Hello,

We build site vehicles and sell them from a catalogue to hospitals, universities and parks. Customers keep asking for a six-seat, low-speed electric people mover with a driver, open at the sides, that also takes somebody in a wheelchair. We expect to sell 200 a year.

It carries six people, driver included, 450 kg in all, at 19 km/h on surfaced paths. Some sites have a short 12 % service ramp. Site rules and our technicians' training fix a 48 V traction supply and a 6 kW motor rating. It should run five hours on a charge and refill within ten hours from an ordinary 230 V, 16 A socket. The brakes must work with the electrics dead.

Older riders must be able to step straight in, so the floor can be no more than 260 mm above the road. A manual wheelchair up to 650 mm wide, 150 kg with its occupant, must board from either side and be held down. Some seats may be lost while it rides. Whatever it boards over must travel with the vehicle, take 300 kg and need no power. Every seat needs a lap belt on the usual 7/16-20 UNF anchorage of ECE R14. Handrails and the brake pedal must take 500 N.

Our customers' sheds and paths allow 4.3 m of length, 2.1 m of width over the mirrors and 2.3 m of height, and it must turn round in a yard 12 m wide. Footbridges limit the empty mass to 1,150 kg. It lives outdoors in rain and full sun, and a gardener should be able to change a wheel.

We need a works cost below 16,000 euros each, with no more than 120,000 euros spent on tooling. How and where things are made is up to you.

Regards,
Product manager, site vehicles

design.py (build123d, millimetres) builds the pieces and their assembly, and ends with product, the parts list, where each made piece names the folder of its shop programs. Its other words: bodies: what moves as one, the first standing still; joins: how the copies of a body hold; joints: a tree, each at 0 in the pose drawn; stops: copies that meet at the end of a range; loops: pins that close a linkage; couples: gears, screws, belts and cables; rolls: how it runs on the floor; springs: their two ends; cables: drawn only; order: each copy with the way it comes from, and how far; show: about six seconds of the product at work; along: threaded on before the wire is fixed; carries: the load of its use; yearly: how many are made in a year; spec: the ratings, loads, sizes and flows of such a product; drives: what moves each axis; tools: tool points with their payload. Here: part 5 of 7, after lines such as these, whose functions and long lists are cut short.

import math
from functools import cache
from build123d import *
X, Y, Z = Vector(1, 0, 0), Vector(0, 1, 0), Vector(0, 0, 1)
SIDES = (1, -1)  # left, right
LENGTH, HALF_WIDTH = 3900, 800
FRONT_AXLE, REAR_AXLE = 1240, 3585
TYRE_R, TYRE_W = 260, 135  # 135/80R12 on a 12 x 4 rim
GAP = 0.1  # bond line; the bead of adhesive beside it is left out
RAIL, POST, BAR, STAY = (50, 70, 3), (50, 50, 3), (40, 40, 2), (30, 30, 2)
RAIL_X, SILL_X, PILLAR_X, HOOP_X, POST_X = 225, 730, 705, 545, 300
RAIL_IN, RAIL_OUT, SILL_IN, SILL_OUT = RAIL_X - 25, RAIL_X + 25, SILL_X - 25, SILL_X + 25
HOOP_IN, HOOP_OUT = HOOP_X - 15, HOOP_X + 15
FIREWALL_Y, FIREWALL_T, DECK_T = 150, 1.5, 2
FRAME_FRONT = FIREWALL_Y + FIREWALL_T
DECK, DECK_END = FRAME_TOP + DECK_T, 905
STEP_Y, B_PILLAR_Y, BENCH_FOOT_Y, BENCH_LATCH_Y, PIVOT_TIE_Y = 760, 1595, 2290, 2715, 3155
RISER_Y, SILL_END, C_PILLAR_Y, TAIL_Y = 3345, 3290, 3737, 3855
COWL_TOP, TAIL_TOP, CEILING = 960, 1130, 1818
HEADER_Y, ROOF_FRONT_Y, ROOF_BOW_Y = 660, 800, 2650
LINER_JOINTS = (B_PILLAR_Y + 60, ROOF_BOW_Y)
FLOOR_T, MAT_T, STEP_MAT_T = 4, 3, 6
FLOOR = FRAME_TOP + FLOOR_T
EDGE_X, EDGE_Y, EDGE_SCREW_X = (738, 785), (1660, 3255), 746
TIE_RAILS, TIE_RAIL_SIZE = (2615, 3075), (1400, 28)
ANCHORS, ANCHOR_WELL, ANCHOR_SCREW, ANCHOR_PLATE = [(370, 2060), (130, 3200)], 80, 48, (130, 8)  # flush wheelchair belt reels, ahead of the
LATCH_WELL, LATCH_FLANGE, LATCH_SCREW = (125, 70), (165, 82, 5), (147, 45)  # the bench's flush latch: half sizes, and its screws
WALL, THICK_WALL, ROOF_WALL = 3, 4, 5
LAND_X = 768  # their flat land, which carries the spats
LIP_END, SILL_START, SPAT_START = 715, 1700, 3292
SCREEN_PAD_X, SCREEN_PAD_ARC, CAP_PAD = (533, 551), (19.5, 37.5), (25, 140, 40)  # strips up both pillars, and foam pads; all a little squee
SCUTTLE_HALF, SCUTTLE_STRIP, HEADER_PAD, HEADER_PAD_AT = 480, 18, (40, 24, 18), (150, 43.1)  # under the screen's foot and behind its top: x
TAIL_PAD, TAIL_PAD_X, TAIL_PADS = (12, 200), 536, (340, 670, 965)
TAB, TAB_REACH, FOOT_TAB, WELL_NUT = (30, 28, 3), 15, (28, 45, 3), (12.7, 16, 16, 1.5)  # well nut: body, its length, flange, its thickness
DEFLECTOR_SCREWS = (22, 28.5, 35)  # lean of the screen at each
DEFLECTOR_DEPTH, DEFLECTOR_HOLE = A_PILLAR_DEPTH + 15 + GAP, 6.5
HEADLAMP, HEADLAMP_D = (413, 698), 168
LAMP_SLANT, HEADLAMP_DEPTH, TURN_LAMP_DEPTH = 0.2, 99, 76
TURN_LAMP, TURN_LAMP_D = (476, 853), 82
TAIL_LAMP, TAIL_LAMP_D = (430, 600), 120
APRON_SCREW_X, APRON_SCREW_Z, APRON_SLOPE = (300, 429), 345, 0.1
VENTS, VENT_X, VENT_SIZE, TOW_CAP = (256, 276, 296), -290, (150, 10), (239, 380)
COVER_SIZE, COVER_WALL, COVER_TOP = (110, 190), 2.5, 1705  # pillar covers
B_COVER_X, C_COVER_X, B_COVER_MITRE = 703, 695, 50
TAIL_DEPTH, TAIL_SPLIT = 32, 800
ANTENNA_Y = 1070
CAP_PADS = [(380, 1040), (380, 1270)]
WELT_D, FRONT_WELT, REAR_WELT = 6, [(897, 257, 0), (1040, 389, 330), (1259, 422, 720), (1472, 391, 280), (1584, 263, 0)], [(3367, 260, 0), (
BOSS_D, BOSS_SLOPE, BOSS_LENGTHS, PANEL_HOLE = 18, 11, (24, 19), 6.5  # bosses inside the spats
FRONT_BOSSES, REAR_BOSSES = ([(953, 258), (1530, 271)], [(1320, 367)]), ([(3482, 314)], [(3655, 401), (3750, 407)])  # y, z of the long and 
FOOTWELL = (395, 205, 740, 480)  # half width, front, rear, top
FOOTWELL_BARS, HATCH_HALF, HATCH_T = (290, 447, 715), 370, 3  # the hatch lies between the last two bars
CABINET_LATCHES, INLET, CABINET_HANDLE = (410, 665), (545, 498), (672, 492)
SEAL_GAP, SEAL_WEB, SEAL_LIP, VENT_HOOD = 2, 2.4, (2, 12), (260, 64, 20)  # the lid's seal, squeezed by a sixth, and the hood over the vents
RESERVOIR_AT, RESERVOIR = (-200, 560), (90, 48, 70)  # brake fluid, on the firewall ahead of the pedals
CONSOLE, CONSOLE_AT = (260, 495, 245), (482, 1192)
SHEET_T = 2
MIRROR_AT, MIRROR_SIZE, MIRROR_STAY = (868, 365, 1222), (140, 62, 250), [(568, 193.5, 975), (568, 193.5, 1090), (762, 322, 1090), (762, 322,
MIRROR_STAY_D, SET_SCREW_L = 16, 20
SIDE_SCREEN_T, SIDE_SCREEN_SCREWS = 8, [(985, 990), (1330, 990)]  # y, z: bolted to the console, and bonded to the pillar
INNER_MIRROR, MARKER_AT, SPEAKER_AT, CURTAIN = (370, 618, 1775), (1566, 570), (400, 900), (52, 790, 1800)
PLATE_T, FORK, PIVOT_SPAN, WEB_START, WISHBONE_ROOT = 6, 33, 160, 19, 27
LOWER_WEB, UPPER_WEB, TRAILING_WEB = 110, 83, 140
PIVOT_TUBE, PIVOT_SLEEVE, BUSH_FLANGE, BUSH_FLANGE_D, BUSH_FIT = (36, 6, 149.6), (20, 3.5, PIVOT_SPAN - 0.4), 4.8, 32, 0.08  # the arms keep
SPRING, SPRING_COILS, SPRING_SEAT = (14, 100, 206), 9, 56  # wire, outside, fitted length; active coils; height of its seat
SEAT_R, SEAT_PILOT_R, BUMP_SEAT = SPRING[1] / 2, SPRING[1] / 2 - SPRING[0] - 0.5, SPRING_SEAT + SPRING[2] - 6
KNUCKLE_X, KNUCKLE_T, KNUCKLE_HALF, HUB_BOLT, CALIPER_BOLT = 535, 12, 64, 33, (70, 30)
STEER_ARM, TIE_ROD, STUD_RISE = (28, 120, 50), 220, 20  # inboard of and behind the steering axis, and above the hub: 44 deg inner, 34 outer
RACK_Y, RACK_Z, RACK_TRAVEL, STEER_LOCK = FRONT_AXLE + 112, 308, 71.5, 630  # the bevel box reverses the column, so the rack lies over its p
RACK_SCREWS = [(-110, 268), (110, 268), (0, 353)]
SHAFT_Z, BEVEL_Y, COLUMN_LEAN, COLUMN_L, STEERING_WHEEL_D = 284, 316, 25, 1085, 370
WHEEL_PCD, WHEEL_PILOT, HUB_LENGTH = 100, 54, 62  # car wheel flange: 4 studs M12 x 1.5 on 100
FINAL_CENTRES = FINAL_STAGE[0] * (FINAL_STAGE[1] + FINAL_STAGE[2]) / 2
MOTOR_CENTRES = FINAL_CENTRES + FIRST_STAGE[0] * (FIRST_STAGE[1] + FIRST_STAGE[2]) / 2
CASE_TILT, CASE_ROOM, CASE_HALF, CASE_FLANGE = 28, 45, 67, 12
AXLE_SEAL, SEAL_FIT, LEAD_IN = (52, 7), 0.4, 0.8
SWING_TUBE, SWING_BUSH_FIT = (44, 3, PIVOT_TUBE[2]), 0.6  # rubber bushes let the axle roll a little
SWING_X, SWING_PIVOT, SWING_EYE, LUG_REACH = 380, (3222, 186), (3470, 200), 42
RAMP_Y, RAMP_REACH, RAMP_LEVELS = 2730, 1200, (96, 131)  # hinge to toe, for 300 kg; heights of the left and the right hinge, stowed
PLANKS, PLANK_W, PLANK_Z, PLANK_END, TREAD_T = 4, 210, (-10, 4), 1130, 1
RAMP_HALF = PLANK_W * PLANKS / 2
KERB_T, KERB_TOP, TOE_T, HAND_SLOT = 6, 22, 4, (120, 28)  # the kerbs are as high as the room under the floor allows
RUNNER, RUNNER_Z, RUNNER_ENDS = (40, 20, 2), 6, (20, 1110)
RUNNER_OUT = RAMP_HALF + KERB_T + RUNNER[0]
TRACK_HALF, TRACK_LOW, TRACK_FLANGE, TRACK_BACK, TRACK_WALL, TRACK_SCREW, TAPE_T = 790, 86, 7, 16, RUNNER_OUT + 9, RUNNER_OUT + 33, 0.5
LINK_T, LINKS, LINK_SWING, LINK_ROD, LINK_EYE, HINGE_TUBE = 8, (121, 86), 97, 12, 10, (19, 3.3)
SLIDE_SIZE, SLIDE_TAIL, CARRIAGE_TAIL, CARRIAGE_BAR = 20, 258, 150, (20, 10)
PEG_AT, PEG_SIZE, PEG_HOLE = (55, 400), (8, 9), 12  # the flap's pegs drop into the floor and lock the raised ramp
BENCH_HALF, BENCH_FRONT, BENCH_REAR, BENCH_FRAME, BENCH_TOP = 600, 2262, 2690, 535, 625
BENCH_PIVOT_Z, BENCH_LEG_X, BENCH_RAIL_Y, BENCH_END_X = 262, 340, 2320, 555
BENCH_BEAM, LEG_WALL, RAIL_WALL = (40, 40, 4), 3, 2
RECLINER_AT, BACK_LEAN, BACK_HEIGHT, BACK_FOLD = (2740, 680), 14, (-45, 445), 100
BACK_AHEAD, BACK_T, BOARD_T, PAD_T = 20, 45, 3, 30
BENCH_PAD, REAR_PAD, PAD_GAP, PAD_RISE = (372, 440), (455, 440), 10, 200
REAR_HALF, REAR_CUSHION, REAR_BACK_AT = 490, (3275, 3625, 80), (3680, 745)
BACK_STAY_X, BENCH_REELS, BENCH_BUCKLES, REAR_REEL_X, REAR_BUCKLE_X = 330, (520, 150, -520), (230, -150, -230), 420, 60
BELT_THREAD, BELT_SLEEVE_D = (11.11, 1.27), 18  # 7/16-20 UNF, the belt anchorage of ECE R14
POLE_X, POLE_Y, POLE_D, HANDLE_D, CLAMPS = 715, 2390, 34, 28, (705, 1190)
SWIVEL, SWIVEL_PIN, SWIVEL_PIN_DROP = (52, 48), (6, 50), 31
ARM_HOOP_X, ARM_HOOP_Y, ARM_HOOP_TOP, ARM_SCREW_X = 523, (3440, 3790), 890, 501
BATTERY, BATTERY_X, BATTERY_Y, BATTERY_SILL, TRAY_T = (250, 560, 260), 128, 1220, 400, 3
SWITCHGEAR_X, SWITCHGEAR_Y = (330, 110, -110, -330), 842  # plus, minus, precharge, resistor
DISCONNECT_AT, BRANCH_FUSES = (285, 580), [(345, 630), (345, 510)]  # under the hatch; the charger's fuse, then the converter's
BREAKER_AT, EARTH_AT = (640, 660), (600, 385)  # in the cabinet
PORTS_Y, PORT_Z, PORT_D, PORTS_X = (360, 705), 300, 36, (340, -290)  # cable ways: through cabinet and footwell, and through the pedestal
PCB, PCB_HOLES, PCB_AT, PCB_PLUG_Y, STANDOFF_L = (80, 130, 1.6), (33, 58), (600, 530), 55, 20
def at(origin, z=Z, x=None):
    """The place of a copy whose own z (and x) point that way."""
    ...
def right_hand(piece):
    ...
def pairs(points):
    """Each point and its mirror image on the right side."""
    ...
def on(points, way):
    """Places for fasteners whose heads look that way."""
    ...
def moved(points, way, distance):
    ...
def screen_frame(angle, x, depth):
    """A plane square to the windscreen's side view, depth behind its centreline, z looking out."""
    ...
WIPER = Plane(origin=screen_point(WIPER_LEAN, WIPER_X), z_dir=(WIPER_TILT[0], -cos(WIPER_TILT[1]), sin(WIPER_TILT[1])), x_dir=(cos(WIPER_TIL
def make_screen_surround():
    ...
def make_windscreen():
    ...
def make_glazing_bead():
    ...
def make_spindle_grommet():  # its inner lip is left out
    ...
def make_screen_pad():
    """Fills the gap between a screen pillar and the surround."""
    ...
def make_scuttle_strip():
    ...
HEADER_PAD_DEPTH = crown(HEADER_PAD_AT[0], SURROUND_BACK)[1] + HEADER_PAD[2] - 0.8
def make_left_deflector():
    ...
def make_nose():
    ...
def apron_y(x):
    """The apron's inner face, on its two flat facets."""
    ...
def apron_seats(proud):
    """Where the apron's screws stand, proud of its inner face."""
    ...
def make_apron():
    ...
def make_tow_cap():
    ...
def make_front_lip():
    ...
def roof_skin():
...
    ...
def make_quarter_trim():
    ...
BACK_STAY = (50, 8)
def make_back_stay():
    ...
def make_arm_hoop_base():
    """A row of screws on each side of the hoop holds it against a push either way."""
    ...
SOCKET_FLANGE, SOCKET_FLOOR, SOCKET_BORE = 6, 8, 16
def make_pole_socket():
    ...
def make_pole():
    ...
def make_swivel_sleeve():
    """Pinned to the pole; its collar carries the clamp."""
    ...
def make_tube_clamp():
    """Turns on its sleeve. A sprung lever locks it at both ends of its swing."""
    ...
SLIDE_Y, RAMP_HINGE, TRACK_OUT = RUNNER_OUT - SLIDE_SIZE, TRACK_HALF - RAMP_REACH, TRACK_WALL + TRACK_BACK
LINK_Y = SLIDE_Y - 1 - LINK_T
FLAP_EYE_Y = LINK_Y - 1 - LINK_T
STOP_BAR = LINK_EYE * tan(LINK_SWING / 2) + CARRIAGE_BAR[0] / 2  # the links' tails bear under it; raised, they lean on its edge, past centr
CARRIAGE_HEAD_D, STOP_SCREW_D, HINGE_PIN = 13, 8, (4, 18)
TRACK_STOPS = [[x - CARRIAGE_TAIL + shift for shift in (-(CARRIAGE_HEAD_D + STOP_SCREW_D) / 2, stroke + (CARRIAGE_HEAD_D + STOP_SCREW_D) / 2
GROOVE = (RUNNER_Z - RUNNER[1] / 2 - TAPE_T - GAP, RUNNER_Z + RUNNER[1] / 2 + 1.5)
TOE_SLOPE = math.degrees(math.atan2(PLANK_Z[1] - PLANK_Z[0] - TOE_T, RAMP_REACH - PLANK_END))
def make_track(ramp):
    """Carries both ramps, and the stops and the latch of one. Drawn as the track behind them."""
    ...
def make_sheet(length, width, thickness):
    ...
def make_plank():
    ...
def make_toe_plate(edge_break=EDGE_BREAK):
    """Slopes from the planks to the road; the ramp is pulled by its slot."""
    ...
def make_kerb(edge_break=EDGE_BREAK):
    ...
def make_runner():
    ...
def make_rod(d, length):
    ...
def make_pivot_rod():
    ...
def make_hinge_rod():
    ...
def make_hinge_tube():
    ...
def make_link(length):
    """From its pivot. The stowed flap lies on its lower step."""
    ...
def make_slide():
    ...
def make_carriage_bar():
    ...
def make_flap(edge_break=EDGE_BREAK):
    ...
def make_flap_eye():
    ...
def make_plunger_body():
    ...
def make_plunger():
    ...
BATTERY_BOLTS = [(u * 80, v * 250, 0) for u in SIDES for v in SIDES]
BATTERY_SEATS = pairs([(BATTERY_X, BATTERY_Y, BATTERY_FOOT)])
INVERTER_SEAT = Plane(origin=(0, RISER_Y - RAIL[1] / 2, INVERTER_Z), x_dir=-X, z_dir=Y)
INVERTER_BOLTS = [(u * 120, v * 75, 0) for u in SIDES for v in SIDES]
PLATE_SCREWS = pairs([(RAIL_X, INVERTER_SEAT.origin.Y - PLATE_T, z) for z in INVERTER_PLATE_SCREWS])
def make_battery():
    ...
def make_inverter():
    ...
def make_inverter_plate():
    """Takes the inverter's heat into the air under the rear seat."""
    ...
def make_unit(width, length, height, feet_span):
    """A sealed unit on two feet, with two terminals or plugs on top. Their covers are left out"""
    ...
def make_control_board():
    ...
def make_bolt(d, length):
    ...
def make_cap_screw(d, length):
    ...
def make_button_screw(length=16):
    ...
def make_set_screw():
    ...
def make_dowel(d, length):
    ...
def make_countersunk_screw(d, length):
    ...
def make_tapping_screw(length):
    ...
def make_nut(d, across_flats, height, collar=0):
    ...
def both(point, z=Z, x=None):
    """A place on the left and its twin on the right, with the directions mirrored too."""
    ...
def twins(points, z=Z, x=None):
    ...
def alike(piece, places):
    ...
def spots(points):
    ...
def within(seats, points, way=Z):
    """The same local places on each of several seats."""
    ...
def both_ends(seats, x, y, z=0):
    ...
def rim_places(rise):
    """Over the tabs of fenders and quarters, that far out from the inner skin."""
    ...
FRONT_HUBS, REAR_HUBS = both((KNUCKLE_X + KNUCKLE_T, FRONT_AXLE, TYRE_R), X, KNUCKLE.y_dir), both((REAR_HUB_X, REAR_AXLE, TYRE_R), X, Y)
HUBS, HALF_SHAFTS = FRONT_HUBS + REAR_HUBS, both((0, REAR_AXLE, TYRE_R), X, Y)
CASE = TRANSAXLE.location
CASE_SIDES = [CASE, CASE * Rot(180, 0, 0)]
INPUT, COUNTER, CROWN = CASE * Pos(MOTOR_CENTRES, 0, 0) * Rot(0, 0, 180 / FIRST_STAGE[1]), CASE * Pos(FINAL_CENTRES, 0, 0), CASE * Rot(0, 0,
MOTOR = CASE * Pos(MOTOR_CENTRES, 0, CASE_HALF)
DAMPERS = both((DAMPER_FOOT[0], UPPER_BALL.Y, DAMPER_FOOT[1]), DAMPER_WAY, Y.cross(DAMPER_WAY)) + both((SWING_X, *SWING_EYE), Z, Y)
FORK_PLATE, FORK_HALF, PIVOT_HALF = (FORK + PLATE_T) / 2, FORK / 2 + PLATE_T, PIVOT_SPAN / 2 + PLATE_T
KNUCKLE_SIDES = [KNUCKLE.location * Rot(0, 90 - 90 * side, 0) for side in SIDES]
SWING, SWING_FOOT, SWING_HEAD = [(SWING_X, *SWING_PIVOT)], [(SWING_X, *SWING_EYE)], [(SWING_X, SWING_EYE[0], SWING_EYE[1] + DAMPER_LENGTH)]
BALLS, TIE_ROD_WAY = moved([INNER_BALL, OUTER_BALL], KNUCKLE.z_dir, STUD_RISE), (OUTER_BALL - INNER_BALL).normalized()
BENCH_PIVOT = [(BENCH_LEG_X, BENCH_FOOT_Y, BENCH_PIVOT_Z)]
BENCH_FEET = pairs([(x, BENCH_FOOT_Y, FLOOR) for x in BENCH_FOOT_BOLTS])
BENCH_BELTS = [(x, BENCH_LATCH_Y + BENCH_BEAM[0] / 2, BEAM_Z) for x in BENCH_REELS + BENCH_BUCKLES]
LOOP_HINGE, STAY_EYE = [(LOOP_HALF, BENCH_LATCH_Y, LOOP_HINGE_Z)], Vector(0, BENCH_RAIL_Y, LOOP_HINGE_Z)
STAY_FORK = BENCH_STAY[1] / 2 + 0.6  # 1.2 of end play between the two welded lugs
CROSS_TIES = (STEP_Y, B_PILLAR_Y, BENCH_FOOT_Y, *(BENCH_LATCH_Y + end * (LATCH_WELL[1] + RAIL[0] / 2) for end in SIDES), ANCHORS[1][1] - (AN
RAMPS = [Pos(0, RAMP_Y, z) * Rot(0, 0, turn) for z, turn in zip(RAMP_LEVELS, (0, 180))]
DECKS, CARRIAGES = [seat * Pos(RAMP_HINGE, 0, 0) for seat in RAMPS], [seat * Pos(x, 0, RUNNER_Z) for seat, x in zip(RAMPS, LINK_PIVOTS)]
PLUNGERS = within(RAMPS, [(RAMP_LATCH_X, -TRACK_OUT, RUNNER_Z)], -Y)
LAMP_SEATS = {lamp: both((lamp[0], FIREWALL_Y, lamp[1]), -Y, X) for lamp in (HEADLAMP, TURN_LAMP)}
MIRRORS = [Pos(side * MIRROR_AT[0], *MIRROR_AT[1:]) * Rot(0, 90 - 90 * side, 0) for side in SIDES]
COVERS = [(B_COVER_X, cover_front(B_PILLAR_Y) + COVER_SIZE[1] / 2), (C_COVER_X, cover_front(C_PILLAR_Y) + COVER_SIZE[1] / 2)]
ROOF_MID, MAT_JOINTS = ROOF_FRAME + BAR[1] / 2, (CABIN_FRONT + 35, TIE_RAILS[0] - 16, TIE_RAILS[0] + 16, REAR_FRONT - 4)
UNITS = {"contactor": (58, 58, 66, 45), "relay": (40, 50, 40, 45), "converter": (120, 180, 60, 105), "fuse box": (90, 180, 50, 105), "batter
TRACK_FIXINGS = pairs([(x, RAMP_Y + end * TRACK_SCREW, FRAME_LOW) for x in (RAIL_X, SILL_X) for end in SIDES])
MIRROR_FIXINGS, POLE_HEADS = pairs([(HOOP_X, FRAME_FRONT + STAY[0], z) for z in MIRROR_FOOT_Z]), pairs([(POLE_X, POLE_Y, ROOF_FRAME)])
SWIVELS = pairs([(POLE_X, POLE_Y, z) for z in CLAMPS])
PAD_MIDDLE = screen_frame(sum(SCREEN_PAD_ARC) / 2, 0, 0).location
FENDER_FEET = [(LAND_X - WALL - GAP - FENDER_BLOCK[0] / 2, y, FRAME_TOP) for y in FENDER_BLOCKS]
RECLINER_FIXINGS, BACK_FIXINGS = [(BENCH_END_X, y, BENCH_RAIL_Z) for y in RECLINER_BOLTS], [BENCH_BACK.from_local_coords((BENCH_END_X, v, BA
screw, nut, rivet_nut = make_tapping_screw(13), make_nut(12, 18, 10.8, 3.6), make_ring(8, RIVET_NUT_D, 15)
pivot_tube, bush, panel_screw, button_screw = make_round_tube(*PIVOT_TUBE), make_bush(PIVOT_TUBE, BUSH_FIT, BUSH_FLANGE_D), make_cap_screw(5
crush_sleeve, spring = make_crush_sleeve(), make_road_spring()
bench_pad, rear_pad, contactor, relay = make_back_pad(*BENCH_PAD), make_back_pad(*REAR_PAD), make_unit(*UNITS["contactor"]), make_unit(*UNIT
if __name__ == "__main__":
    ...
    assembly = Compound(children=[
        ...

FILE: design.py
        *alike(make_steering_arm(), [Pos(KNUCKLE.z_dir * (STEER_ARM[2] + KNUCKLE_T / 2)) * seat for seat in KNUCKLE_SIDES]),  # Steering arm
        *alike(make_damper_body(), DAMPERS),  # Damper
        *alike(make_damper_rod(), DAMPERS),  # Damper rod
        *alike(make_bump_rubber(), within(DAMPERS, [(0, 0, BUMP_SEAT)])),  # Bump rubber
        *alike(make_spring_seat(), within(DAMPERS, [(0, 0, SPRING_SEAT)])),  # Spring seat
        *alike(spring, within(DAMPERS[:2], [(0, 0, SPRING_SEAT)])),  # Front spring
        *alike(spring, within(DAMPERS[2:], [(0, 0, SPRING_SEAT)])),  # Rear spring
        # Steering
        make_rack_housing(),  # Rack housing-1
        at((0, RACK_Y, RACK_Z), KNUCKLE.z_dir, X) * make_rack(),  # Rack-1
        at((0, BULKHEAD_REAR, SHAFT_Z), -Y, X) * make_steering_pinion(),  # Steering pinion-1
        *alike(make_bolt(8, 25), on([(x, BULKHEAD_REAR + 8, z) for x, z in RACK_SCREWS], Y)),  # Rack bolt
        *alike(make_nut(8, 13, 6.8, 2.4), on([(x, BULKHEAD_REAR - PLATE_T, z) for x, z in RACK_SCREWS], -Y)),  # Rack nut
        *alike(make_tie_rod(), both(INNER_BALL, TIE_ROD_WAY.cross(TIE_ROD_WAY.cross(KNUCKLE.z_dir)), TIE_ROD_WAY)),  # Tie rod
        *alike(make_ball_stud(), twins(BALLS, -KNUCKLE.z_dir)),  # Ball stud
        *alike(make_nut(12, 18, 10.8), twins(moved(BALLS, KNUCKLE.z_dir, KNUCKLE_T), KNUCKLE.z_dir)),  # Ball stud nut
        at((0, SHAFT_FRONT, SHAFT_Z), Y, X) * make_steering_shaft(),  # Steering shaft-1
        make_bevel_box(),  # Bevel box-1
        COLUMN.location * make_bevel_shaft(73),  # Bevel input-1
        at(COLUMN.origin, Y, X) * make_bevel_shaft(55),  # Bevel output-1
        *alike(make_bolt(8, 16), on(BEVEL_BOLTS, -Z)),  # Bevel box bolt
        COLUMN.location * make_column_jacket(),  # Column jacket-1
        COLUMN.location * make_column_shaft(),  # Column shaft-1
        *alike(make_bolt(8, 16), within([COLUMN.location], moved(COLUMN_BOLTS, Y, 6), Y)),  # Column bolt
        COLUMN.location * Pos(0, 0, COLUMN_L) * make_steering_wheel(),  # Steering wheel-1
        COLUMN.location * Pos(0, 0, COLUMN_L - 10) * make_nut(14, 21, 7),  # Steering wheel nut-1
        # Hubs, brakes and wheels: front left, front right, rear left, rear right
        *alike(make_hub_carrier(), HUBS),  # Hub carrier
        *alike(make_hub(), HUBS),  # Hub
        *alike(make_bolt(10, 25), within(FRONT_HUBS, moved(HUB_BOLTS + CALIPER_BOLTS, -Z, KNUCKLE_T), -Z)),  # Knuckle bolt
        *alike(make_bolt(10, 25), within(REAR_HUBS, moved(HUB_BOLTS, -Z, BACKPLATE_T + FLANGE_T), -Z)),  # Rear hub bolt
        *alike(make_brake_disc(), [seat * Pos(0, 0, HUB_LENGTH) for seat in FRONT_HUBS]),  # Brake disc
        *alike(make_caliper(), FRONT_HUBS),  # Caliper
        *alike(make_drum_brake(), REAR_HUBS),  # Drum brake
        *alike(make_brake_drum(), [seat * Pos(0, 0, HUB_LENGTH) for seat in REAR_HUBS]),  # Brake drum

        *alike(make_rim(), [seat * Pos(0, 0, WHEEL_SEAT - WHEEL_INSET) for seat in HUBS]),  # Rim
        *alike(make_tyre(), [seat * Pos(0, 0, WHEEL_SEAT - WHEEL_INSET) for seat in HUBS]),  # Tyre
        *alike(make_nut(12, 18, 10.8), within(HUBS, moved(WHEEL_STUDS, Z, WHEEL_SEAT + 5 - HUB_LENGTH))),  # Wheel nut
        # Transaxle and swing axle
        CASE_SIDES[0] * make_case_half(True),  # Motor side case-1
        CASE_SIDES[1] * make_case_half(False),  # Far side case-1
        *alike(make_cap_screw(8, 25), within([CASE], moved(CASE_BOLTS, Z, CASE_FLANGE))),  # Case screw
        *alike(make_dowel(8, 20), within([CASE], moved(CASE_DOWELS, -Z, 10)) + within(CASE_SIDES, moved(AXLE_DOWELS, -Z, 10))),  # Case dowel
        CASE_SIDES[1] * Pos(*DRAIN, CASE_HALF) * make_bolt(12, 12),  # Oil plug-1
        CASE_SIDES[1] * Pos(*BREATHER, CASE_HALF) * make_breather(),  # Breather-1
        *alike(make_bearing_ring("axle", True), within(CASE_SIDES, [(0, 0, CASE_ROOM)])),  # Axle bearing outer
        *alike(make_bearing_ring("axle", False), within(CASE_SIDES, [(0, 0, CASE_ROOM)])),  # Axle bearing inner
        *alike(make_bearing_ring("counter", True), within(CASE_SIDES, [(FINAL_CENTRES, 0, CASE_ROOM)])),  # Counter bearing outer
        *alike(make_bearing_ring("counter", False), within(CASE_SIDES, [(FINAL_CENTRES, 0, CASE_ROOM)])),  # Counter bearing inner
        *alike(make_bearing_ring("input", True), within(CASE_SIDES, [(MOTOR_CENTRES, 0, CASE_ROOM)])),  # Input bearing outer
        *alike(make_bearing_ring("input", False), within(CASE_SIDES, [(MOTOR_CENTRES, 0, CASE_ROOM)])),  # Input bearing inner
        INPUT * make_input_shaft(),  # Input shaft-1
        COUNTER * make_countershaft(),  # Countershaft-1
        COUNTER * make_first_wheel(),  # First gear wheel-1
        COUNTER * Pos(0, 0, (FIRST_FACE[0] - CASE_ROOM) / 2) * make_gear_spacer(),  # Gear spacer-1
        CROWN * make_final_wheel(),  # Final gear wheel-1
        CROWN * make_differential(),  # Differential-1
        *alike(make_bolt(10, 40), within([CROWN], CROWN_BOLTS)),  # Crown bolt
        *alike(make_side_gear(), HALF_SHAFTS),  # Side gear
        *alike(make_half_shaft(), HALF_SHAFTS),  # Half shaft
        *alike(make_nut(20, 30, 18), within(REAR_HUBS, [(0, 0, 58)])),  # Axle nut
        MOTOR * make_motor_stator(),  # Motor stator-1
        INPUT * Pos(0, 0, CASE_HALF) * make_motor_rotor(),  # Motor rotor-1
        MOTOR * Pos(0, 0, -4) * make_ring(20, 34 + SEAL_FIT, 7),  # Input seal-1
        *alike(make_cap_screw(8, 200), within([CASE], moved(MOTOR_BOLTS, Z, MOTOR_GRIP))),  # Motor screw
        *alike(make_axle_tube(), within(CASE_SIDES, [(0, 0, (CASE_HALF + FLANGE_T + AXLE_END) / 2)])),  # Axle tube
        *alike(make_axle_flange(), [seat * Pos(0, 0, CASE_HALF) for seat in CASE_SIDES]),  # Axle flange
        *alike(make_bolt(10, 25), within(CASE_SIDES, moved(AXLE_BOLTS, Z, FLANGE_T))),  # Axle bolt
        *alike(make_ring(HALF_SHAFT_D, AXLE_SEAL[0] + SEAL_FIT, AXLE_SEAL[1]), within(CASE_SIDES, [(0, 0, CASE_HALF - PILOT_DEPTH)])),  # Axle seal
        *alike(make_axle_end_plate(), both((AXLE_END, REAR_AXLE, TYRE_R), X, Y)),  # Axle end plate
        *alike(make_trailing_plate(), spots(pairs([(SWING_X + end * FORK_PLATE, 0, 0) for end in SIDES]))),  # Trailing plate
        *alike(make_web(TRAILING_WEB), twins(moved(SWING, Y, SWING_TUBE[0] / 2 + 1), Z, Y)),  # Trailing web
        *alike(make_round_tube(*SWING_TUBE), twins(SWING, X)),  # Swing pivot tube
        *alike(make_bush(SWING_TUBE, SWING_BUSH_FIT, SWING_TUBE[0]), [p for end in SIDES for p in twins(moved(SWING, X * end, PIVOT_TUBE[2] / 2), X * end)]),  # Swing bush
        *alike(make_bolt(12, 190), twins(moved(SWING, X, PIVOT_HALF), X)),  # Swing bolt
        *alike(nut, twins(moved(SWING, -X, PIVOT_HALF), -X)),  # Swing nut
        # Floor
        make_front_floor(),  # Front floor-1
        make_rear_floor(),  # Rear floor-1
        make_mat(*MAT_JOINTS[:2]),  # Front mat-1
        make_mat(*MAT_JOINTS[2:]),  # Rear mat-1
        make_step_mat(),  # Step mat-1
        *alike(make_edge_strip(), [Pos(side * sum(EDGE_X) / 2, 0, FLOOR + MAT_T / 2) * Rot(0, 90 - 90 * side, 0) for side in SIDES]),  # Edge strip
        *alike(button_screw, on(moved(EDGE_FIXINGS, Z, MAT_T), Z)),  # Edge screw
        *alike(make_tie_rail(), spots((0, y, FLOOR) for y in TIE_RAILS)),  # Floor rail
        *alike(make_countersunk_screw(6, 16), on(moved(RAIL_FIXINGS, Z, 5), Z)),  # Floor rail screw
        *alike(make_floor_anchor(), spots(pairs([(x, y, FLOOR) for x, y in ANCHORS]))),  # Wheelchair belt
        *alike(make_countersunk_screw(6, 16), on(moved(ANCHOR_FIXINGS, Z, 4), Z)),  # Anchor screw
        # Ramps: left, right
        Pos(0, RAMP_Y, 0) * Rot(0, 0, 180) * make_track(0),  # Front track-1
        Pos(0, RAMP_Y, 0) * make_track(1),  # Rear track-1
        *alike(make_cap_screw(6, 16), on(moved(TRACK_FIXINGS, -Z, TRACK_FLANGE), -Z)),  # Track screw
        *alike(make_sheet(2 * TRACK_HALF, SLIDE_SIZE - 1, TAPE_T), both_ends(RAMPS, 0, RUNNER_OUT - SLIDE_SIZE / 2 + 0.5, GROOVE[0])),  # Slide tape
        *alike(make_cap_screw(STOP_SCREW_D, 20), [seat * at((stops[end], -TRACK_OUT, RUNNER_Z), -Y) for end in range(2) for seat, stops in zip(RAMPS, TRACK_STOPS)]),  # Stop screw
        *alike(make_plunger_body(), PLUNGERS),  # Ramp latch
        *alike(make_plunger(), PLUNGERS),  # Ramp latch pin
        *alike(make_slide(), both_ends(CARRIAGES, 0, SLIDE_Y + SLIDE_SIZE / 2)),  # Slide
        *alike(make_carriage_bar(), [seat * Pos(-x, 0, CARRIAGE_BAR[1] / 2) for x in (STOP_BAR, CARRIAGE_TAIL + CARRIAGE_BAR[0]) for seat in CARRIAGES]),  # Carriage bar
        *alike(make_cap_screw(8, 16), within(CARRIAGES, [(-CARRIAGE_TAIL, -RUNNER_OUT, 0)], -Y)),  # Carriage screw
        *alike(make_link(LINKS[0]), both_ends(CARRIAGES[:1], 0, LINK_Y + LINK_T / 2)),  # Long link
        *alike(make_link(LINKS[1]), both_ends(CARRIAGES[1:], 0, LINK_Y + LINK_T / 2)),  # Short link
        *alike(make_pivot_rod(), within(CARRIAGES, [(0, 0, 0)], Y)),  # Pivot rod
        *alike(make_hinge_rod(), [seat * at((0, 0, 0), Y, Z) for seat in DECKS]),  # Hinge rod
        *alike(make_dowel(*HINGE_PIN), both_ends(DECKS, 0, LINK_Y + LINK_T / 2, -HINGE_PIN[1] / 2)),  # Hinge pin
        *alike(make_hinge_tube(), within(DECKS, [(0, 0, 0)], Y)),  # Hinge tube
        *alike(make_plank(), [seat * Pos(0, (k + 0.5) * PLANK_W - RAMP_HALF, 0) for k in range(PLANKS) for seat in DECKS]),  # Plank
        *alike(make_toe_plate(), [seat * Pos(PLANK_END, 0, PLANK_Z[1] - TOE_T) * Rot(0, TOE_SLOPE, 0) for seat in DECKS]),  # Toe plate
        *alike(make_kerb(), both_ends(DECKS, 0, RAMP_HALF + KERB_T / 2)),  # Kerb
        *alike(make_runner(), [seat * Rot(90 - 90 * end, 0, 0) * Pos(0, RUNNER_OUT - RUNNER[0] / 2, end * RUNNER_Z) for end in SIDES for seat in DECKS]),  # Runner
        *alike(make_sheet(PLANK_END - 20, 2 * RAMP_HALF - 10, TREAD_T), [seat * Pos(PLANK_END / 2 + 5, 0, PLANK_Z[1] + GAP) for seat in DECKS]),  # Tread
        *alike(make_flap(), DECKS),  # Flap
        *alike(make_flap_eye(), both_ends(DECKS, 0, FLAP_EYE_Y + LINK_T / 2)),  # Flap eye
        *alike(make_rod(*PEG_SIZE), both_ends(DECKS, -PEG_AT[0], PEG_AT[1], LINK_EYE - PEG_SIZE[1] / 2)),  # Flap peg
        # Electrics
        *alike(make_battery(), spots(BATTERY_SEATS)),  # Traction battery
        *alike(make_bolt(8, 16), within(spots(BATTERY_SEATS), moved(BATTERY_BOLTS, -Z, TRAY_T), -Z)),  # Battery bolt
        Pos(*DISCONNECT_AT, DECK) * contactor,  # Service disconnect-1
        Pos(*BRANCH_FUSES[0], DECK) * relay,  # Charger fuse-1
        Pos(*BRANCH_FUSES[1], DECK) * relay,  # Converter fuse-1
        *alike(contactor, spots((x, SWITCHGEAR_Y, DECK) for x in SWITCHGEAR_X[:2])),  # Contactor
        Pos(SWITCHGEAR_X[2], SWITCHGEAR_Y, DECK) * relay,  # Precharge relay-1
        Pos(SWITCHGEAR_X[3], SWITCHGEAR_Y, DECK) * relay,  # Precharge resistor-1
        Pos(*CONVERTER_AT, DECK) * make_unit(*UNITS["converter"]),  # Converter-1
        Pos(*FUSE_BOX_AT, DECK) * make_unit(*UNITS["fuse box"]),  # Fuse box-1
        Pos(*AUX_BATTERY_AT, DECK) * make_unit(*UNITS["battery"]),  # Auxiliary battery-1
        Pos(*CHARGER_AT, DECK + SHEET_T) * make_unit(*UNITS["charger"]),  # Charger-1
        Pos(*BREAKER_AT, DECK + SHEET_T) * relay,  # Mains breaker-1
        Pos(*EARTH_AT, DECK + SHEET_T) * make_nut(6, 10, 5.2, 1.8),  # Earth nut-1
        *alike(screw, on(moved(SWITCHGEAR_FEET + SMALL_FEET + CABINET_FEET, Z, 3), Z) + on(moved(RESERVOIR_SCREWS, Y, 3), Y)),  # Unit screw
        INVERTER_SEAT.location * make_inverter_plate(),  # Inverter plate-1
        INVERTER_SEAT.location * make_inverter(),  # Inverter-1
        *alike(make_bolt(6, 16), within([INVERTER_SEAT.location], moved(INVERTER_BOLTS, -Z, PLATE_T), -Z)),  # Inverter bolt
        *alike(button_screw, on(PLATE_SCREWS, -Y)),  # Plate screw
        *alike(make_ring(3, 4.2, STANDOFF_L), spots(PCB_POSTS)),  # Standoff
        Pos(*PCB_AT, DECK + STANDOFF_L) * make_control_board(),  # Control board-1
        *alike(make_cap_screw(3, 6), on(moved(PCB_POSTS, Z, STANDOFF_L + PCB[2]), Z)),  # Board screw
        COLUMN.location * at(SWITCHES[0], Y) * make_switch(24, 22),  # Key switch-1
        COLUMN.location * at(SWITCHES[1], Y) * make_switch(28, 26),  # Direction switch-1
        COLUMN.location * at(SWITCHES[2], Y) * make_switch(40, 32),  # Emergency stop-1
        *alike(make_nut(22, 27, 5), within([COLUMN.location], moved(SWITCHES, -Y, PANEL_T), -Y)),  # Panel nut
        COLUMN.location * Pos(Vector(DISPLAY_AT) - Y * PANEL_T) * make_display(),  # Display-1
        *alike(make_cap_screw(5, 16), within([COLUMN.location], pairs([(60, *DISPLAY_AT[1:])]), Y)),  # Display screw
        *alike(make_headlamp(), LAMP_SEATS[HEADLAMP]),  # Headlamp
        *alike(make_headlamp_bezel(), [seat * lamp_face(HEADLAMP_DEPTH).offset(-10).location for seat in LAMP_SEATS[HEADLAMP]]),  # Headlamp bezel
        *alike(make_lens(86, 18), [seat * lamp_face(HEADLAMP_DEPTH).offset(-10).location for seat in LAMP_SEATS[HEADLAMP]]),  # Headlamp lens
        *alike(make_turn_lamp(), LAMP_SEATS[TURN_LAMP]),  # Turn lamp
        *alike(make_lens(70, 8), [seat * lamp_face(TURN_LAMP_DEPTH).location for seat in LAMP_SEATS[TURN_LAMP]]),  # Turn lamp lens
        at(HORN_AT, -Y) * make_horn(),  # Horn-1
        *alike(panel_screw, on(moved([*HEADLAMP_SCREWS, *TURN_LAMP_SCREWS, HORN_AT], Y, FIREWALL_T), Y)),  # Lamp screw
        *alike(make_tail_lamp(), both((TAIL_LAMP[0], TAIL_Y + TAIL_DEPTH + GAP, TAIL_LAMP[1]), Y)),  # Tail lamp
        *alike(make_side_marker(), both((B_COVER_X + COVER_SIZE[0] / 2 + GAP, *MARKER_AT), X, Y)),  # Side marker
        over(cap_skin(), 0, ANTENNA_Y, WALL + GAP) * make_puck(96, 22),  # Antenna-1
        *alike(make_puck(120, 34), both((SPEAKER_AT[0], B_PILLAR_Y + 15 + SHEET_T + GAP, SPEAKER_AT[1]), Y)),  # Loudspeaker
        # Cab
        make_footwell(),  # Footwell-1
        *alike(make_footwell_bar(), spots((0, y, FOOTWELL_TOP - SHEET_T - STAY[1] / 2) for y in FOOTWELL_BARS)),  # Footwell bar
        *alike(make_grommet(PORT_D, SHEET_T), on([(FOOTWELL[0] - SHEET_T / 2, y, PORT_Z) for y in PORTS_Y], -X) + on([(CABINET_IN + SHEET_T, y, PORT_Z) for y in PORTS_Y], X)),  # Port grommet
        make_hatch(),  # Hatch-1
        *alike(screw, on(moved(HATCH_SCREWS, Z, HATCH_T), Z) + on(moved(REAR_HATCH_SCREWS, -Y, SHEET_T), -Y)),  # Hatch screw
        *alike(screw, on(moved(FOOTWELL_SCREWS, Z, SHEET_T), Z)),  # Footwell screw
        Pos(*PEDAL_SEATS[0]) * make_pedal_base(),  # Accelerator base-1
        Pos(*PEDAL_SEATS[1]) * make_pedal_base(),  # Brake pedal base-1
        Pos(*PEDAL_SEATS[2]) * make_pedal_base(),  # Parking pedal base-1
        Pos(*PEDAL_SEATS[0]) * PEDAL_REST * make_pedal(),  # Accelerator-1
        Pos(*PEDAL_SEATS[1]) * PEDAL_REST * make_pedal(),  # Brake pedal-1
        Pos(*PEDAL_SEATS[2]) * PEDAL_REST * make_pedal(),  # Parking pedal-1
        *alike(button_screw, on(moved(PEDAL_SCREWS, Z, 6), Z)),  # Pedal screw
        Pos(RESERVOIR_AT[0], FRAME_FRONT, RESERVOIR_AT[1]) * make_reservoir(),  # Brake reservoir-1
        make_cabinet_base(),  # Cabinet base-1
        make_cabinet_wall(),  # Cabinet wall-1
        at((CABINET_IN - VENT_HOOD[2], CHARGER_AT[1], CABINET_VENTS[1] - VENT_HOOD[1] / 2), X, Y) * make_vent_hood(),  # Vent hood-1
        make_lid_seal(),  # Lid seal-1
        make_cabinet_lid(),  # Cabinet lid-1
        *alike(make_lid_side(), spots((x, 0, 0) for x in (CABINET_OUT - SHEET_T, CABINET_IN))),  # Cabinet lid side
        *alike(make_toggle_latch(), [seat.location for seat in LATCH_SEATS]),  # Toggle latch
        *alike(screw, within([seat.location for seat in LATCH_SEATS], [(0, end * 20, 1.5) for end in SIDES])),  # Latch screw
        at((CABINET_OUT, *INLET), X, Y) * make_inlet(),  # Charging inlet-1
        *alike(screw, on(moved(INLET_SCREWS, X, 3), X)),  # Inlet screw
        at((CABINET_OUT, *CABINET_HANDLE), X, Z) * make_bow_handle(),  # Bow handle-1
        *alike(panel_screw, on(moved(HANDLE_SCREWS, -X, SHEET_T), -X)),  # Handle screw
        make_pedestal_cover(),  # Pedestal cover-1
        *alike(make_fender_filler(), spots((x, 0, 0) for x in (HOOP_OUT, 2 - B_COVER_IN))),  # Fender filler
        Pos(*CONSOLE_AT, PEDESTAL_TOP) * make_console(1),  # Left console-1
        Pos(-CONSOLE_AT[0], CONSOLE_AT[1], PEDESTAL_TOP) * make_console(-1),  # Right console-1
        *alike(make_console_side(), spots(pairs([(CONSOLE_OUT - CONSOLE[0] + SHEET_T / 2, CONSOLE_AT[1], PEDESTAL_TOP)]))),  # Console side
        *alike(make_console_side(SIDE_SCREEN_SCREWS), spots(pairs([(CONSOLE_OUT - SHEET_T / 2, CONSOLE_AT[1], PEDESTAL_TOP)]))),  # Outer console side
        *alike(make_console_lid(), both((*CONSOLE_AT, PEDESTAL_TOP + CONSOLE[2]), -Z, X)),  # Console lid
        *alike(screw, on(moved(HOOP_SCREWS_CAB, Z, SHEET_T) + moved(CONSOLE_SCREWS, Z, 2 * SHEET_T), Z)),  # Pedestal screw
        Pos(0, 0, PEDESTAL_TOP) * make_driver_seat(),  # Driver seat-1
        *alike(make_bolt(8, 45), on(moved(SEAT_BOLTS, -Z, STAY[1]), -Z)),  # Seat bolt
        make_partition(),  # Partition-1
        *alike(screw, on(moved(PARTITION_SCREWS, Y, SHEET_T), Y)),  # Partition screw
        make_dash(),  # Dash-1
        make_wiper_bracket(),  # Wiper bracket-1
        *alike(screw, on(moved(WIPER_FEET, -Y, 3), -Y)),  # Wiper bracket screw
        make_wiper_motor(),  # Wiper motor-1
        *alike(panel_screw, on(moved(WIPER_BOLTS, -WIPER_SEAT.z_dir, WIPER_EAR_T), -WIPER_SEAT.z_dir)),  # Wiper screw
        WIPER.location * make_wiper_spindle(),  # Wiper spindle-1
        make_wiper_arm(),  # Wiper arm-1
        make_wiper_blade(),  # Wiper blade-1
        WIPER.location * Pos(0, 0, 30) * make_nut(8, 13, 6.8),  # Wiper nut-1
        *alike(make_mirror_foot(), both((HOOP_X, FRAME_FRONT + STAY[0] + 2, 0), Z, X)),  # Mirror foot
        *alike(make_mirror_stay(), both((STAY_FOOT.X, STAY_FOOT.Y, 0), Z, STAY_REACH)),  # Mirror stay
        *alike(button_screw, on(moved(MIRROR_FIXINGS, Y, FOOT_T), Y)),  # Mirror screw
        *alike(make_mirror(), MIRRORS),  # Mirror
        *alike(make_mirror_glass(), MIRRORS),  # Mirror glass
        *alike(make_set_screw(), on(pairs([(MIRROR_STAY[3][0], MIRROR_STAY[3][1] + MIRROR_STAY_D / 2 + SET_SCREW_L, MIRROR_AT[2])]), Y)),  # Mirror set screw
        Pos(*INNER_MIRROR) * make_inner_mirror(),  # Inner mirror-1
        # Bench
        *alike(make_bench_foot(), [p for end in SIDES for p in both((BENCH_LEG_X, BENCH_FOOT_Y, FLOOR), Z, X * end)]),  # Bench foot
        *alike(make_bolt(8, 20), on(moved(BENCH_FEET, Z, FOOT_T), Z)),  # Foot bolt
        *alike(make_bolt(12, 65), twins(moved(BENCH_PIVOT, X, FOOT_X + FOOT_T), X)),  # Bench pivot bolt
        *alike(nut, twins(moved(BENCH_PIVOT, -X, FOOT_X + FOOT_T), -X) + twins(moved(LOOP_HINGE, -X, FOOT_X + PLATE_T), -X) + [at(STAY_EYE - X * (STAY_FORK + PLATE_T), -X)]),  # Bench pivot nut
        Pos(0, BENCH_LATCH_Y, FLOOR) * make_floor_latch(),  # Floor latch-1
        Pos(0, BENCH_LATCH_Y, FLOOR) * make_floor_latch_bolt(),  # Floor latch bolt-1
        *alike(make_countersunk_screw(8, 20), spots(moved(LATCH_SCREWS, Z, LATCH_FLANGE[2]))),  # Floor latch screw
        *alike(make_leg_eye(), spots(pairs(BENCH_PIVOT + LOOP_HINGE))),  # Leg eye
        *alike(make_bent_rail(LEG_D, LEG_WALL, bench_leg_path()), spots(pairs([(BENCH_LEG_X, 0, 0)]))),  # Bench leg
        Pos(0, BENCH_LATCH_Y, 0) * make_bent_rail(LEG_D, LEG_WALL, bench_loop_path()),  # Bench loop-1
        at(STAY_EYE, X.cross(STAY_WAY), X) * make_bench_stay(),  # Bench stay-1
        *alike(make_bench_lug(), spots(pairs([p for end in SIDES for p in moved(LOOP_HINGE, X * end, FOOT_X + PLATE_T / 2)] + [STAY_EYE + X * (STAY_FORK + PLATE_T / 2)]))),  # Bench lug
        *alike(make_bolt(12, 70), twins(moved(LOOP_HINGE, X, FOOT_X + PLATE_T), X)),  # Loop bolt
        at(STAY_EYE + X * (STAY_FORK + PLATE_T), X) * make_bolt(12, 40),  # Bench stay bolt-1
        Pos(0, BENCH_RAIL_Y, BEAM_Z) * make_bench_rail(),  # Bench front rail-1
        Pos(0, BENCH_LATCH_Y, BEAM_Z) * make_bench_rail(BENCH_REELS + BENCH_BUCKLES),  # Bench rear rail-1
        Pos(0, 0, BEAM_Z) * make_bench_centre_rail(),  # Bench centre rail-1
        *alike(make_bench_end(), spots(pairs([(BENCH_END_X, 0, BENCH_RAIL_Z)]))),  # Bench end rail
        *alike(crush_sleeve, twins(RECLINER_FIXINGS, X)),  # Bench sleeve
        Pos(0, 0, BENCH_FRAME + GAP) * make_bench_pan(),  # Bench pan-1

        Pos(0, BENCH_FRONT, BENCH_FRAME + BOARD_T + 2 * GAP) * make_bench_cushion(),  # Bench cushion-1
        *alike(make_ring(BELT_THREAD[0], BELT_SLEEVE_D, BENCH_BEAM[0]), on(BENCH_BELTS, -Y)),  # Bench belt sleeve
        *alike(make_belt_reel(), [at(p, Y, Z) for p in BENCH_BELTS[:3]]),  # Bench belt
        *alike(make_buckle(), [at(p, Y, Z) for p in BENCH_BELTS[3:]] + [at(p, Z, -Y) for p in moved(REAR_BELTS[2:], Z, SHEET_T)]),  # Buckle
        *alike(make_belt_bolt(), on(moved(BENCH_BELTS, Y, 3), Y) + on(moved(REAR_BELTS, Z, SHEET_T + 3), Z)),  # Belt bolt
        make_left_recliner(),  # Left recliner-1
        right_hand(make_left_recliner()),  # Right recliner-1
        BENCH_BACK.location * make_left_recliner_arm(),  # Left recliner arm-1
        BENCH_BACK.location * right_hand(make_left_recliner_arm()),  # Right recliner arm-1
        *alike(make_bolt(8, 45), twins(moved(RECLINER_FIXINGS, -X, 15), -X)),  # Recliner bolt
        *alike(make_bolt(8, 45), twins(moved(BACK_FIXINGS, -X, 15), -X)),  # Back bolt
        BENCH_BACK.offset(BACK_FRAME_W).location * make_back_frame(),  # Back frame-1
        *alike(crush_sleeve, twins(BACK_FIXINGS, X)),  # Back sleeve
        BENCH_BACK.offset(BOARD_REAR).location * make_board(BENCH_HALF, *BACK_HEIGHT),  # Bench back board-1
        BENCH_BACK.offset(BACK_AHEAD - BACK_T).location * make_back_foam(BENCH_HALF),  # Bench back-1
        BENCH_BACK.location * Pos(BENCH_PAD[0] + PAD_GAP, PAD_RISE, BACK_AHEAD + GAP) * bench_pad,  # Orange bench pad-1
        BENCH_BACK.location * Pos(0, PAD_RISE, BACK_AHEAD + GAP) * bench_pad,  # Yellow bench pad-1
        BENCH_BACK.location * Pos(-BENCH_PAD[0] - PAD_GAP, PAD_RISE, BACK_AHEAD + GAP) * bench_pad,  # Teal bench pad-1
        # Rear seat and hand rails
        make_rear_cover(),  # Rear cover-1
        make_rear_hatch(),  # Rear hatch-1
        *alike(make_quarter_trim(), spots(pairs([(HOOP_OUT - SHEET_T / 2, 0, 0)]))),  # Quarter trim
        *alike(make_quarter_filler(), spots((x, 0, 0) for x in (HOOP_OUT, 2 + COVER_SIZE[0] / 2 - C_COVER_X))),  # Quarter filler
        Pos(0, REAR_CUSHION[0], REAR_DECK + GAP) * make_rear_cushion(),  # Rear cushion-1
        *alike(make_back_stay(), spots(pairs([(BACK_STAY_X, 0, 0)]))),  # Back stay
        *alike(make_bolt(8, 20), on(moved(STAY_FEET, Z, SHEET_T + BACK_STAY[1]) + moved(STAY_HEADS, Z, BACK_STAY[1]), Z)),  # Stay bolt
        *alike(make_belt_reel(), [at(p, Z, -Y) for p in moved(REAR_BELTS[:2], Z, SHEET_T)]),  # Rear belt
        REAR_BACK.offset(BOARD_REAR).location * make_board(REAR_HALF, *BACK_HEIGHT),  # Rear back board-1
        REAR_BACK.offset(BACK_AHEAD - BACK_T).location * make_back_foam(REAR_HALF),  # Rear back-1
        REAR_BACK.location * Pos((REAR_PAD[0] + PAD_GAP) / 2, PAD_RISE, BACK_AHEAD + GAP) * rear_pad,  # Yellow rear pad-1
        REAR_BACK.location * Pos(-(REAR_PAD[0] + PAD_GAP) / 2, PAD_RISE, BACK_AHEAD + GAP) * rear_pad,  # Orange rear pad-1
        *alike(make_arm_hoop_base(), [Pos(side * ARM_HOOP_X, 0, REAR_DECK + PLATE_T / 2) * Rot(0, 90 - 90 * side, 0) for side in SIDES]),  # Arm hoop base
        *alike(make_bent_rail(HANDLE_D, RAIL_WALL, arm_hoop_path()), spots(pairs([(ARM_HOOP_X, 0, 0)]))),  # Arm hoop
        *alike(make_bolt(8, 20), on(moved(HOOP_SCREWS_REAR + ARM_SCREWS, Z, SHEET_T + PLATE_T), Z)),  # Arm hoop screw
        *alike(make_pole_socket(), both((POLE_X, POLE_Y, FLOOR)) + both((POLE_X, POLE_Y, CEILING), -Z)),  # Pole socket
        *alike(make_cap_screw(8, 25), both((POLE_X, POLE_Y, FLOOR + SOCKET_FLOOR))),  # Pole foot screw
        *alike(make_cap_screw(8, 25), both((POLE_X, POLE_Y, CEILING - SOCKET_FLOOR), -Z)),  # Pole head screw
        *alike(make_pole(), spots(pairs([(POLE_X, POLE_Y, 0)]))),  # Pole
        *alike(make_swivel_sleeve(), spots(SWIVELS)),  # Swivel sleeve
        *alike(make_tube_clamp(), spots(SWIVELS)),  # Tube clamp
        *alike(make_dowel(*SWIVEL_PIN), on(moved(SWIVELS, Vector(-SWIVEL_PIN[1] / 2, 0, -SWIVEL_PIN_DROP), 1), X)),  # Swivel pin
        *alike(make_bent_rail(HANDLE_D, RAIL_WALL, loop_handle_path()), spots(pairs([(POLE_X, POLE_Y, 0)]))),  # Loop handle
        # Roof
        Pos(PILLAR_X, 0, ROOF_MID) * make_roof_rail(1),  # Left roof rail-1
        Pos(-PILLAR_X, 0, ROOF_MID) * make_roof_rail(-1),  # Right roof rail-1
        *alike(make_roof_front_rail(), spots(pairs([(HOOP_X, 0, ROOF_MID)]))),  # Front roof rail
        *alike(make_roof_bow(PILLAR_X), spots((0, y, ROOF_MID) for y in (B_PILLAR_Y, ROOF_BOW_Y, C_PILLAR_Y))),  # Roof bow
        Pos(0, ROOF_FRONT_Y, ROOF_MID) * make_roof_bow(HOOP_X),  # Front roof bow-1
        *alike(rivet_nut, spots(POLE_HEADS)),  # Roof rivet nut
        make_roof_liner(0, LINER_JOINTS[0]),  # Front liner-1
        make_roof_liner(*LINER_JOINTS),  # Middle liner-1
        make_roof_liner(LINER_JOINTS[1], LENGTH),  # Rear liner-1
        *alike(make_cap_screw(10, 16), on(ROOF_BOLTS_MAIN, Z)),  # Roof bolt
        *alike(make_cap_screw(8, 16), on(ROOF_BOLTS_FRONT, Z)),  # Front roof bolt
        *alike(make_roof_pad(), roof_pad_places()),  # Roof pad
        make_roof(),  # Roof-1
        *alike(make_pad(*CAP_PAD), [over(roof_skin(), x, y, ROOF_WALL - 1) for x, y in pairs(CAP_PADS)]),  # Cap pad
        make_roof_cap(),  # Roof cap-1
        # Outer panels
        *alike(make_screen_pad(), [Pos(sum(SCREEN_PAD_X) / 2, 0, 0), Pos(-sum(SCREEN_PAD_X) / 2, 0, 0) * PAD_MIDDLE * Rot(0, 0, 180) * PAD_MIDDLE.inverse()]),  # Screen pad
        make_scuttle_strip(),  # Scuttle strip-1
        *alike(make_pad(*HEADER_PAD), [screen_frame(HEADER_PAD_AT[1], side * HEADER_PAD_AT[0], HEADER_PAD_DEPTH).location for side in SIDES]),  # Header pad
        make_screen_surround(),  # Screen surround-1
        make_glazing_bead(),  # Glazing bead-1
        make_windscreen(),  # Windscreen-1
        make_spindle_grommet(),  # Spindle grommet-1
        Location() * make_left_deflector(),  # Left deflector-1
        right_hand(make_left_deflector()),  # Right deflector-1
        *alike(screw, [screen_frame(angle, side * HOOP_X, DEFLECTOR_DEPTH + THICK_WALL).location * Rot(180, 0, 0) for angle in DEFLECTOR_SCREWS for side in SIDES]),  # Deflector screw
        make_nose(),  # Nose-1
        make_apron(),  # Apron-1
        *alike(screw, [seat.location for seat in apron_seats(WALL)]),  # Apron screw
        at((TOW_CAP[0], apron_y(TOW_CAP[0]) - WALL - GAP, TOW_CAP[1]), (APRON_SLOPE, -1, 0)) * make_tow_cap(),  # Tow cap-1
        make_front_lip(),  # Front lip-1
        Location() * make_left_fender(),  # Left fender-1
        right_hand(make_left_fender()),  # Right fender-1
        Location() * make_left_quarter(),  # Left quarter-1
        right_hand(make_left_quarter()),  # Right quarter-1
        Location() * make_left_front_spat(),  # Left front spat-1
        right_hand(make_left_front_spat()),  # Right front spat-1
        Location() * make_left_rear_spat(),  # Left rear spat-1
        right_hand(make_left_rear_spat()),  # Right rear spat-1
        *alike(make_spat_boss(BOSS_LENGTHS[0]), boss_places(0)),  # Long boss
        *alike(make_spat_boss(BOSS_LENGTHS[1]), boss_places(1)),  # Short boss
        *alike(screw, twins(moved(on_land(*FRONT_BOSSES, *REAR_BOSSES), -X, WALL), -X)),  # Spat screw
        *alike(make_welt(FRONT_WELT), spots(pairs([(LAND_X + WELT_D / 2, 0, 0)]))),  # Front welt
        *alike(make_welt(REAR_WELT), spots(pairs([(LAND_X + WELT_D / 2, 0, 0)]))),  # Rear welt
        *alike(make_fender_block(), spots(pairs(FENDER_FEET))),  # Fender block
        *alike(make_tapping_screw(19), twins(moved(FENDER_FEET, -Z, FOOT_TAB[2]), -Z)),  # Fender foot screw
        *alike(make_button_screw(25), rim_places(WALL)),  # Panel screw
        *alike(make_band(SILL_END - SILL_START), both((SILL_OUT + GAP, (SILL_START + SILL_END) / 2, 0), Z, X)),  # Sill
        *alike(make_pad(*TAIL_PAD, TAIL_DEPTH - WALL + 0.5), twins([(TAIL_PAD_X, TAIL_Y, z) for z in TAIL_PADS], Y, X)),  # Tail pad
        make_tail_panel(LOWER_TAIL, tail_openings()),  # Lower tail panel-1
        make_tail_panel(UPPER_TAIL),  # Upper tail panel-1
        *alike(make_pillar_cover(B_COVER_FOOT, B_COVER_MITRE), spots(pairs([(*COVERS[0], 0)]))),  # Middle pillar cover
        *alike(make_pillar_cover(C_COVER_FOOT), spots(pairs([(*COVERS[1], 0)]))),  # Rear pillar cover
        *alike(make_pillar_head(), twins([(*p, COVER_TOP + GAP) for p in COVERS], Z, X)),  # Pillar head
        *alike(make_side_screen(), spots(pairs([(SIDE_SCREEN_X + SIDE_SCREEN_T / 2, 0, 0)]))),  # Side screen
        *alike(make_ring(6.4, 20, SIDE_SCREEN_X - CONSOLE_OUT), twins([(CONSOLE_OUT, *p) for p in SIDE_SCREEN_SCREWS], X)),  # Side screen spacer
        *alike(make_ring(6.4, 18, 1.6), twins([(SIDE_SCREEN_X + SIDE_SCREEN_T, *p) for p in SIDE_SCREEN_SCREWS], X)),  # Side screen washer
        *alike(make_button_screw(50), twins([(SIDE_SCREEN_X + SIDE_SCREEN_T + 1.6, *p) for p in SIDE_SCREEN_SCREWS], X)),  # Side screen screw
        *alike(make_nut(6, 10, 5.2, 1.8), twins([(CONSOLE_OUT - SHEET_T, *p) for p in SIDE_SCREEN_SCREWS], -X)),  # Side screen nut
        *alike(make_curtain(), spots(pairs([(x - 10, y - COVER_SIZE[1] / 2 - GAP, 0) for x, y in COVERS]))),  # Rain curtain
    ])


# ---------------------------------------------------------------- Parts list
PIECES, COUNT, SETS = {}, {}, {}


def listed(counts, **words):
    for name, count in counts.items():
        PIECES[name], COUNT[name] = dict(words), count


def shared(piece, counts):
    """One piece at several places: each set of its copies gets a name for the lists below."""
    total = 0
    for name, count in counts.items():
        SETS[name], total = [f"{piece}-{total + k + 1}" for k in range(count)], total + count
    return {piece: total}


def made(material, finish, counts, folder=None):
    for name, count in counts.items():
        listed({name: count}, folder=folder or name.lower().replace(" ", "_"), material=material, finish=finish)


def standard(size, counts):
    listed(counts, bought=size)


def bought(what, name, count, grams, material="steel", finish="black paint", **words):
    listed({name: count}, bought=what, grams=grams, material=material, finish=finish, **words)


def threads(points, way, d, length, pitch=None, male=False):
    pitch = pitch or {5: 0.8, 6: 1, 8: 1.25, 10: 1.5}[d]
    return [{"male": male, "d": d, "pitch": pitch, "from": list(Vector(p)), "to": list(Vector(p) + way * length)} for p in points]


STEEL, STRONG, SHEET, PROFILE = "mild steel S235", "structural steel S355", "aluminium 5052-H32", "aluminium 6063-T6"
BLACK, NAVY, WHITE, YELLOW, ZINC = "black paint", "#1d2338 paint", "white paint", "#e3e024 paint", "zinc steel"
DARK = "#15171d plastic"

made(STEEL, BLACK, {
    "Main rail": 2, "Front member": 1, "Left sill rail": 1, "Right sill rail": 1, "Outrigger": 8, "Bench outrigger": 2, "Cross tie": len(CROSS_TIES), "Step bar": 1, "Middle pillar": 2, "Rear pillar": 2,
    "Pillar cap": 4, "Riser": 2, "Top rail": 2, "Rear member": 1, "Spring outrigger": 2, "Cab hoop": 2, "Rear hoop": 2, "Screen pillar": 2, "Seat bar": 2, "Cross bar": 3, "Hoop bar": 1, "Anchor bar": 1, "Tail top bar": 1,
    "Tail post": 2, "Front post": 2, "Cowl": 1, "Column stay": 1, "Firewall": 1, "Apron bracket": 2, "Wiper bracket": 1, "Battery tray": 1, "Left splash wall": 1, "Right splash wall": 1,
    "Scuttle": 1, "Header bracket": 2, "Panel tab": 10, "Tail tab": 2, "Foot tab": 4, "Footwell": 1, "Footwell bar": 3, "Bench foot": 4, "Leg eye": 4,
    "Back stay": 2, "Left roof rail": 1, "Right roof rail": 1, "Front roof rail": 2, "Roof bow": 3, "Front roof bow": 1})
made(STRONG, BLACK, {
    "Front deck": 1, "Instrument panel": 1, "Anchor plate": 2, "Rear anchor plate": 1, "Latch plate": 2, "Bulkhead": 2, "Tower web": 2, "Tower beam": 2, "Lower wishbone plate": 4, "Upper wishbone plate": 4, "Lower web": 2, "Upper web": 2,
    "Upright": 2, "Knuckle web": 2, "Knuckle plate": 2, "Steering arm": 2, "Trailing web": 2, "Swing pivot tube": 2,
    "Axle tube": 2, "Axle flange": 2, "Axle end plate": 2, "Trailing plate": 4, "Mirror foot": 2, "Mirror stay": 2, "Bench leg": 2, "Bench loop": 1, "Bench front rail": 1, "Bench rear rail": 1,
    "Bench centre rail": 1, "Bench end rail": 2, "Bench lug": 6, "Bench stay": 1, "Back frame": 1})
made(STRONG, BLACK, {"Pivot lug": 4, **shared("Damper lug", {"Damper lug": 4, "Tower lug": 4})}, "lug")
made(STRONG, BLACK, {"Lower pivot tube": 2, "Upper pivot tube": 2}, "pivot_tube")
made(STEEL, BLACK, {"Seat sleeve": 4, "Bench sleeve": 4, "Back sleeve": 4}, "crush_sleeve")
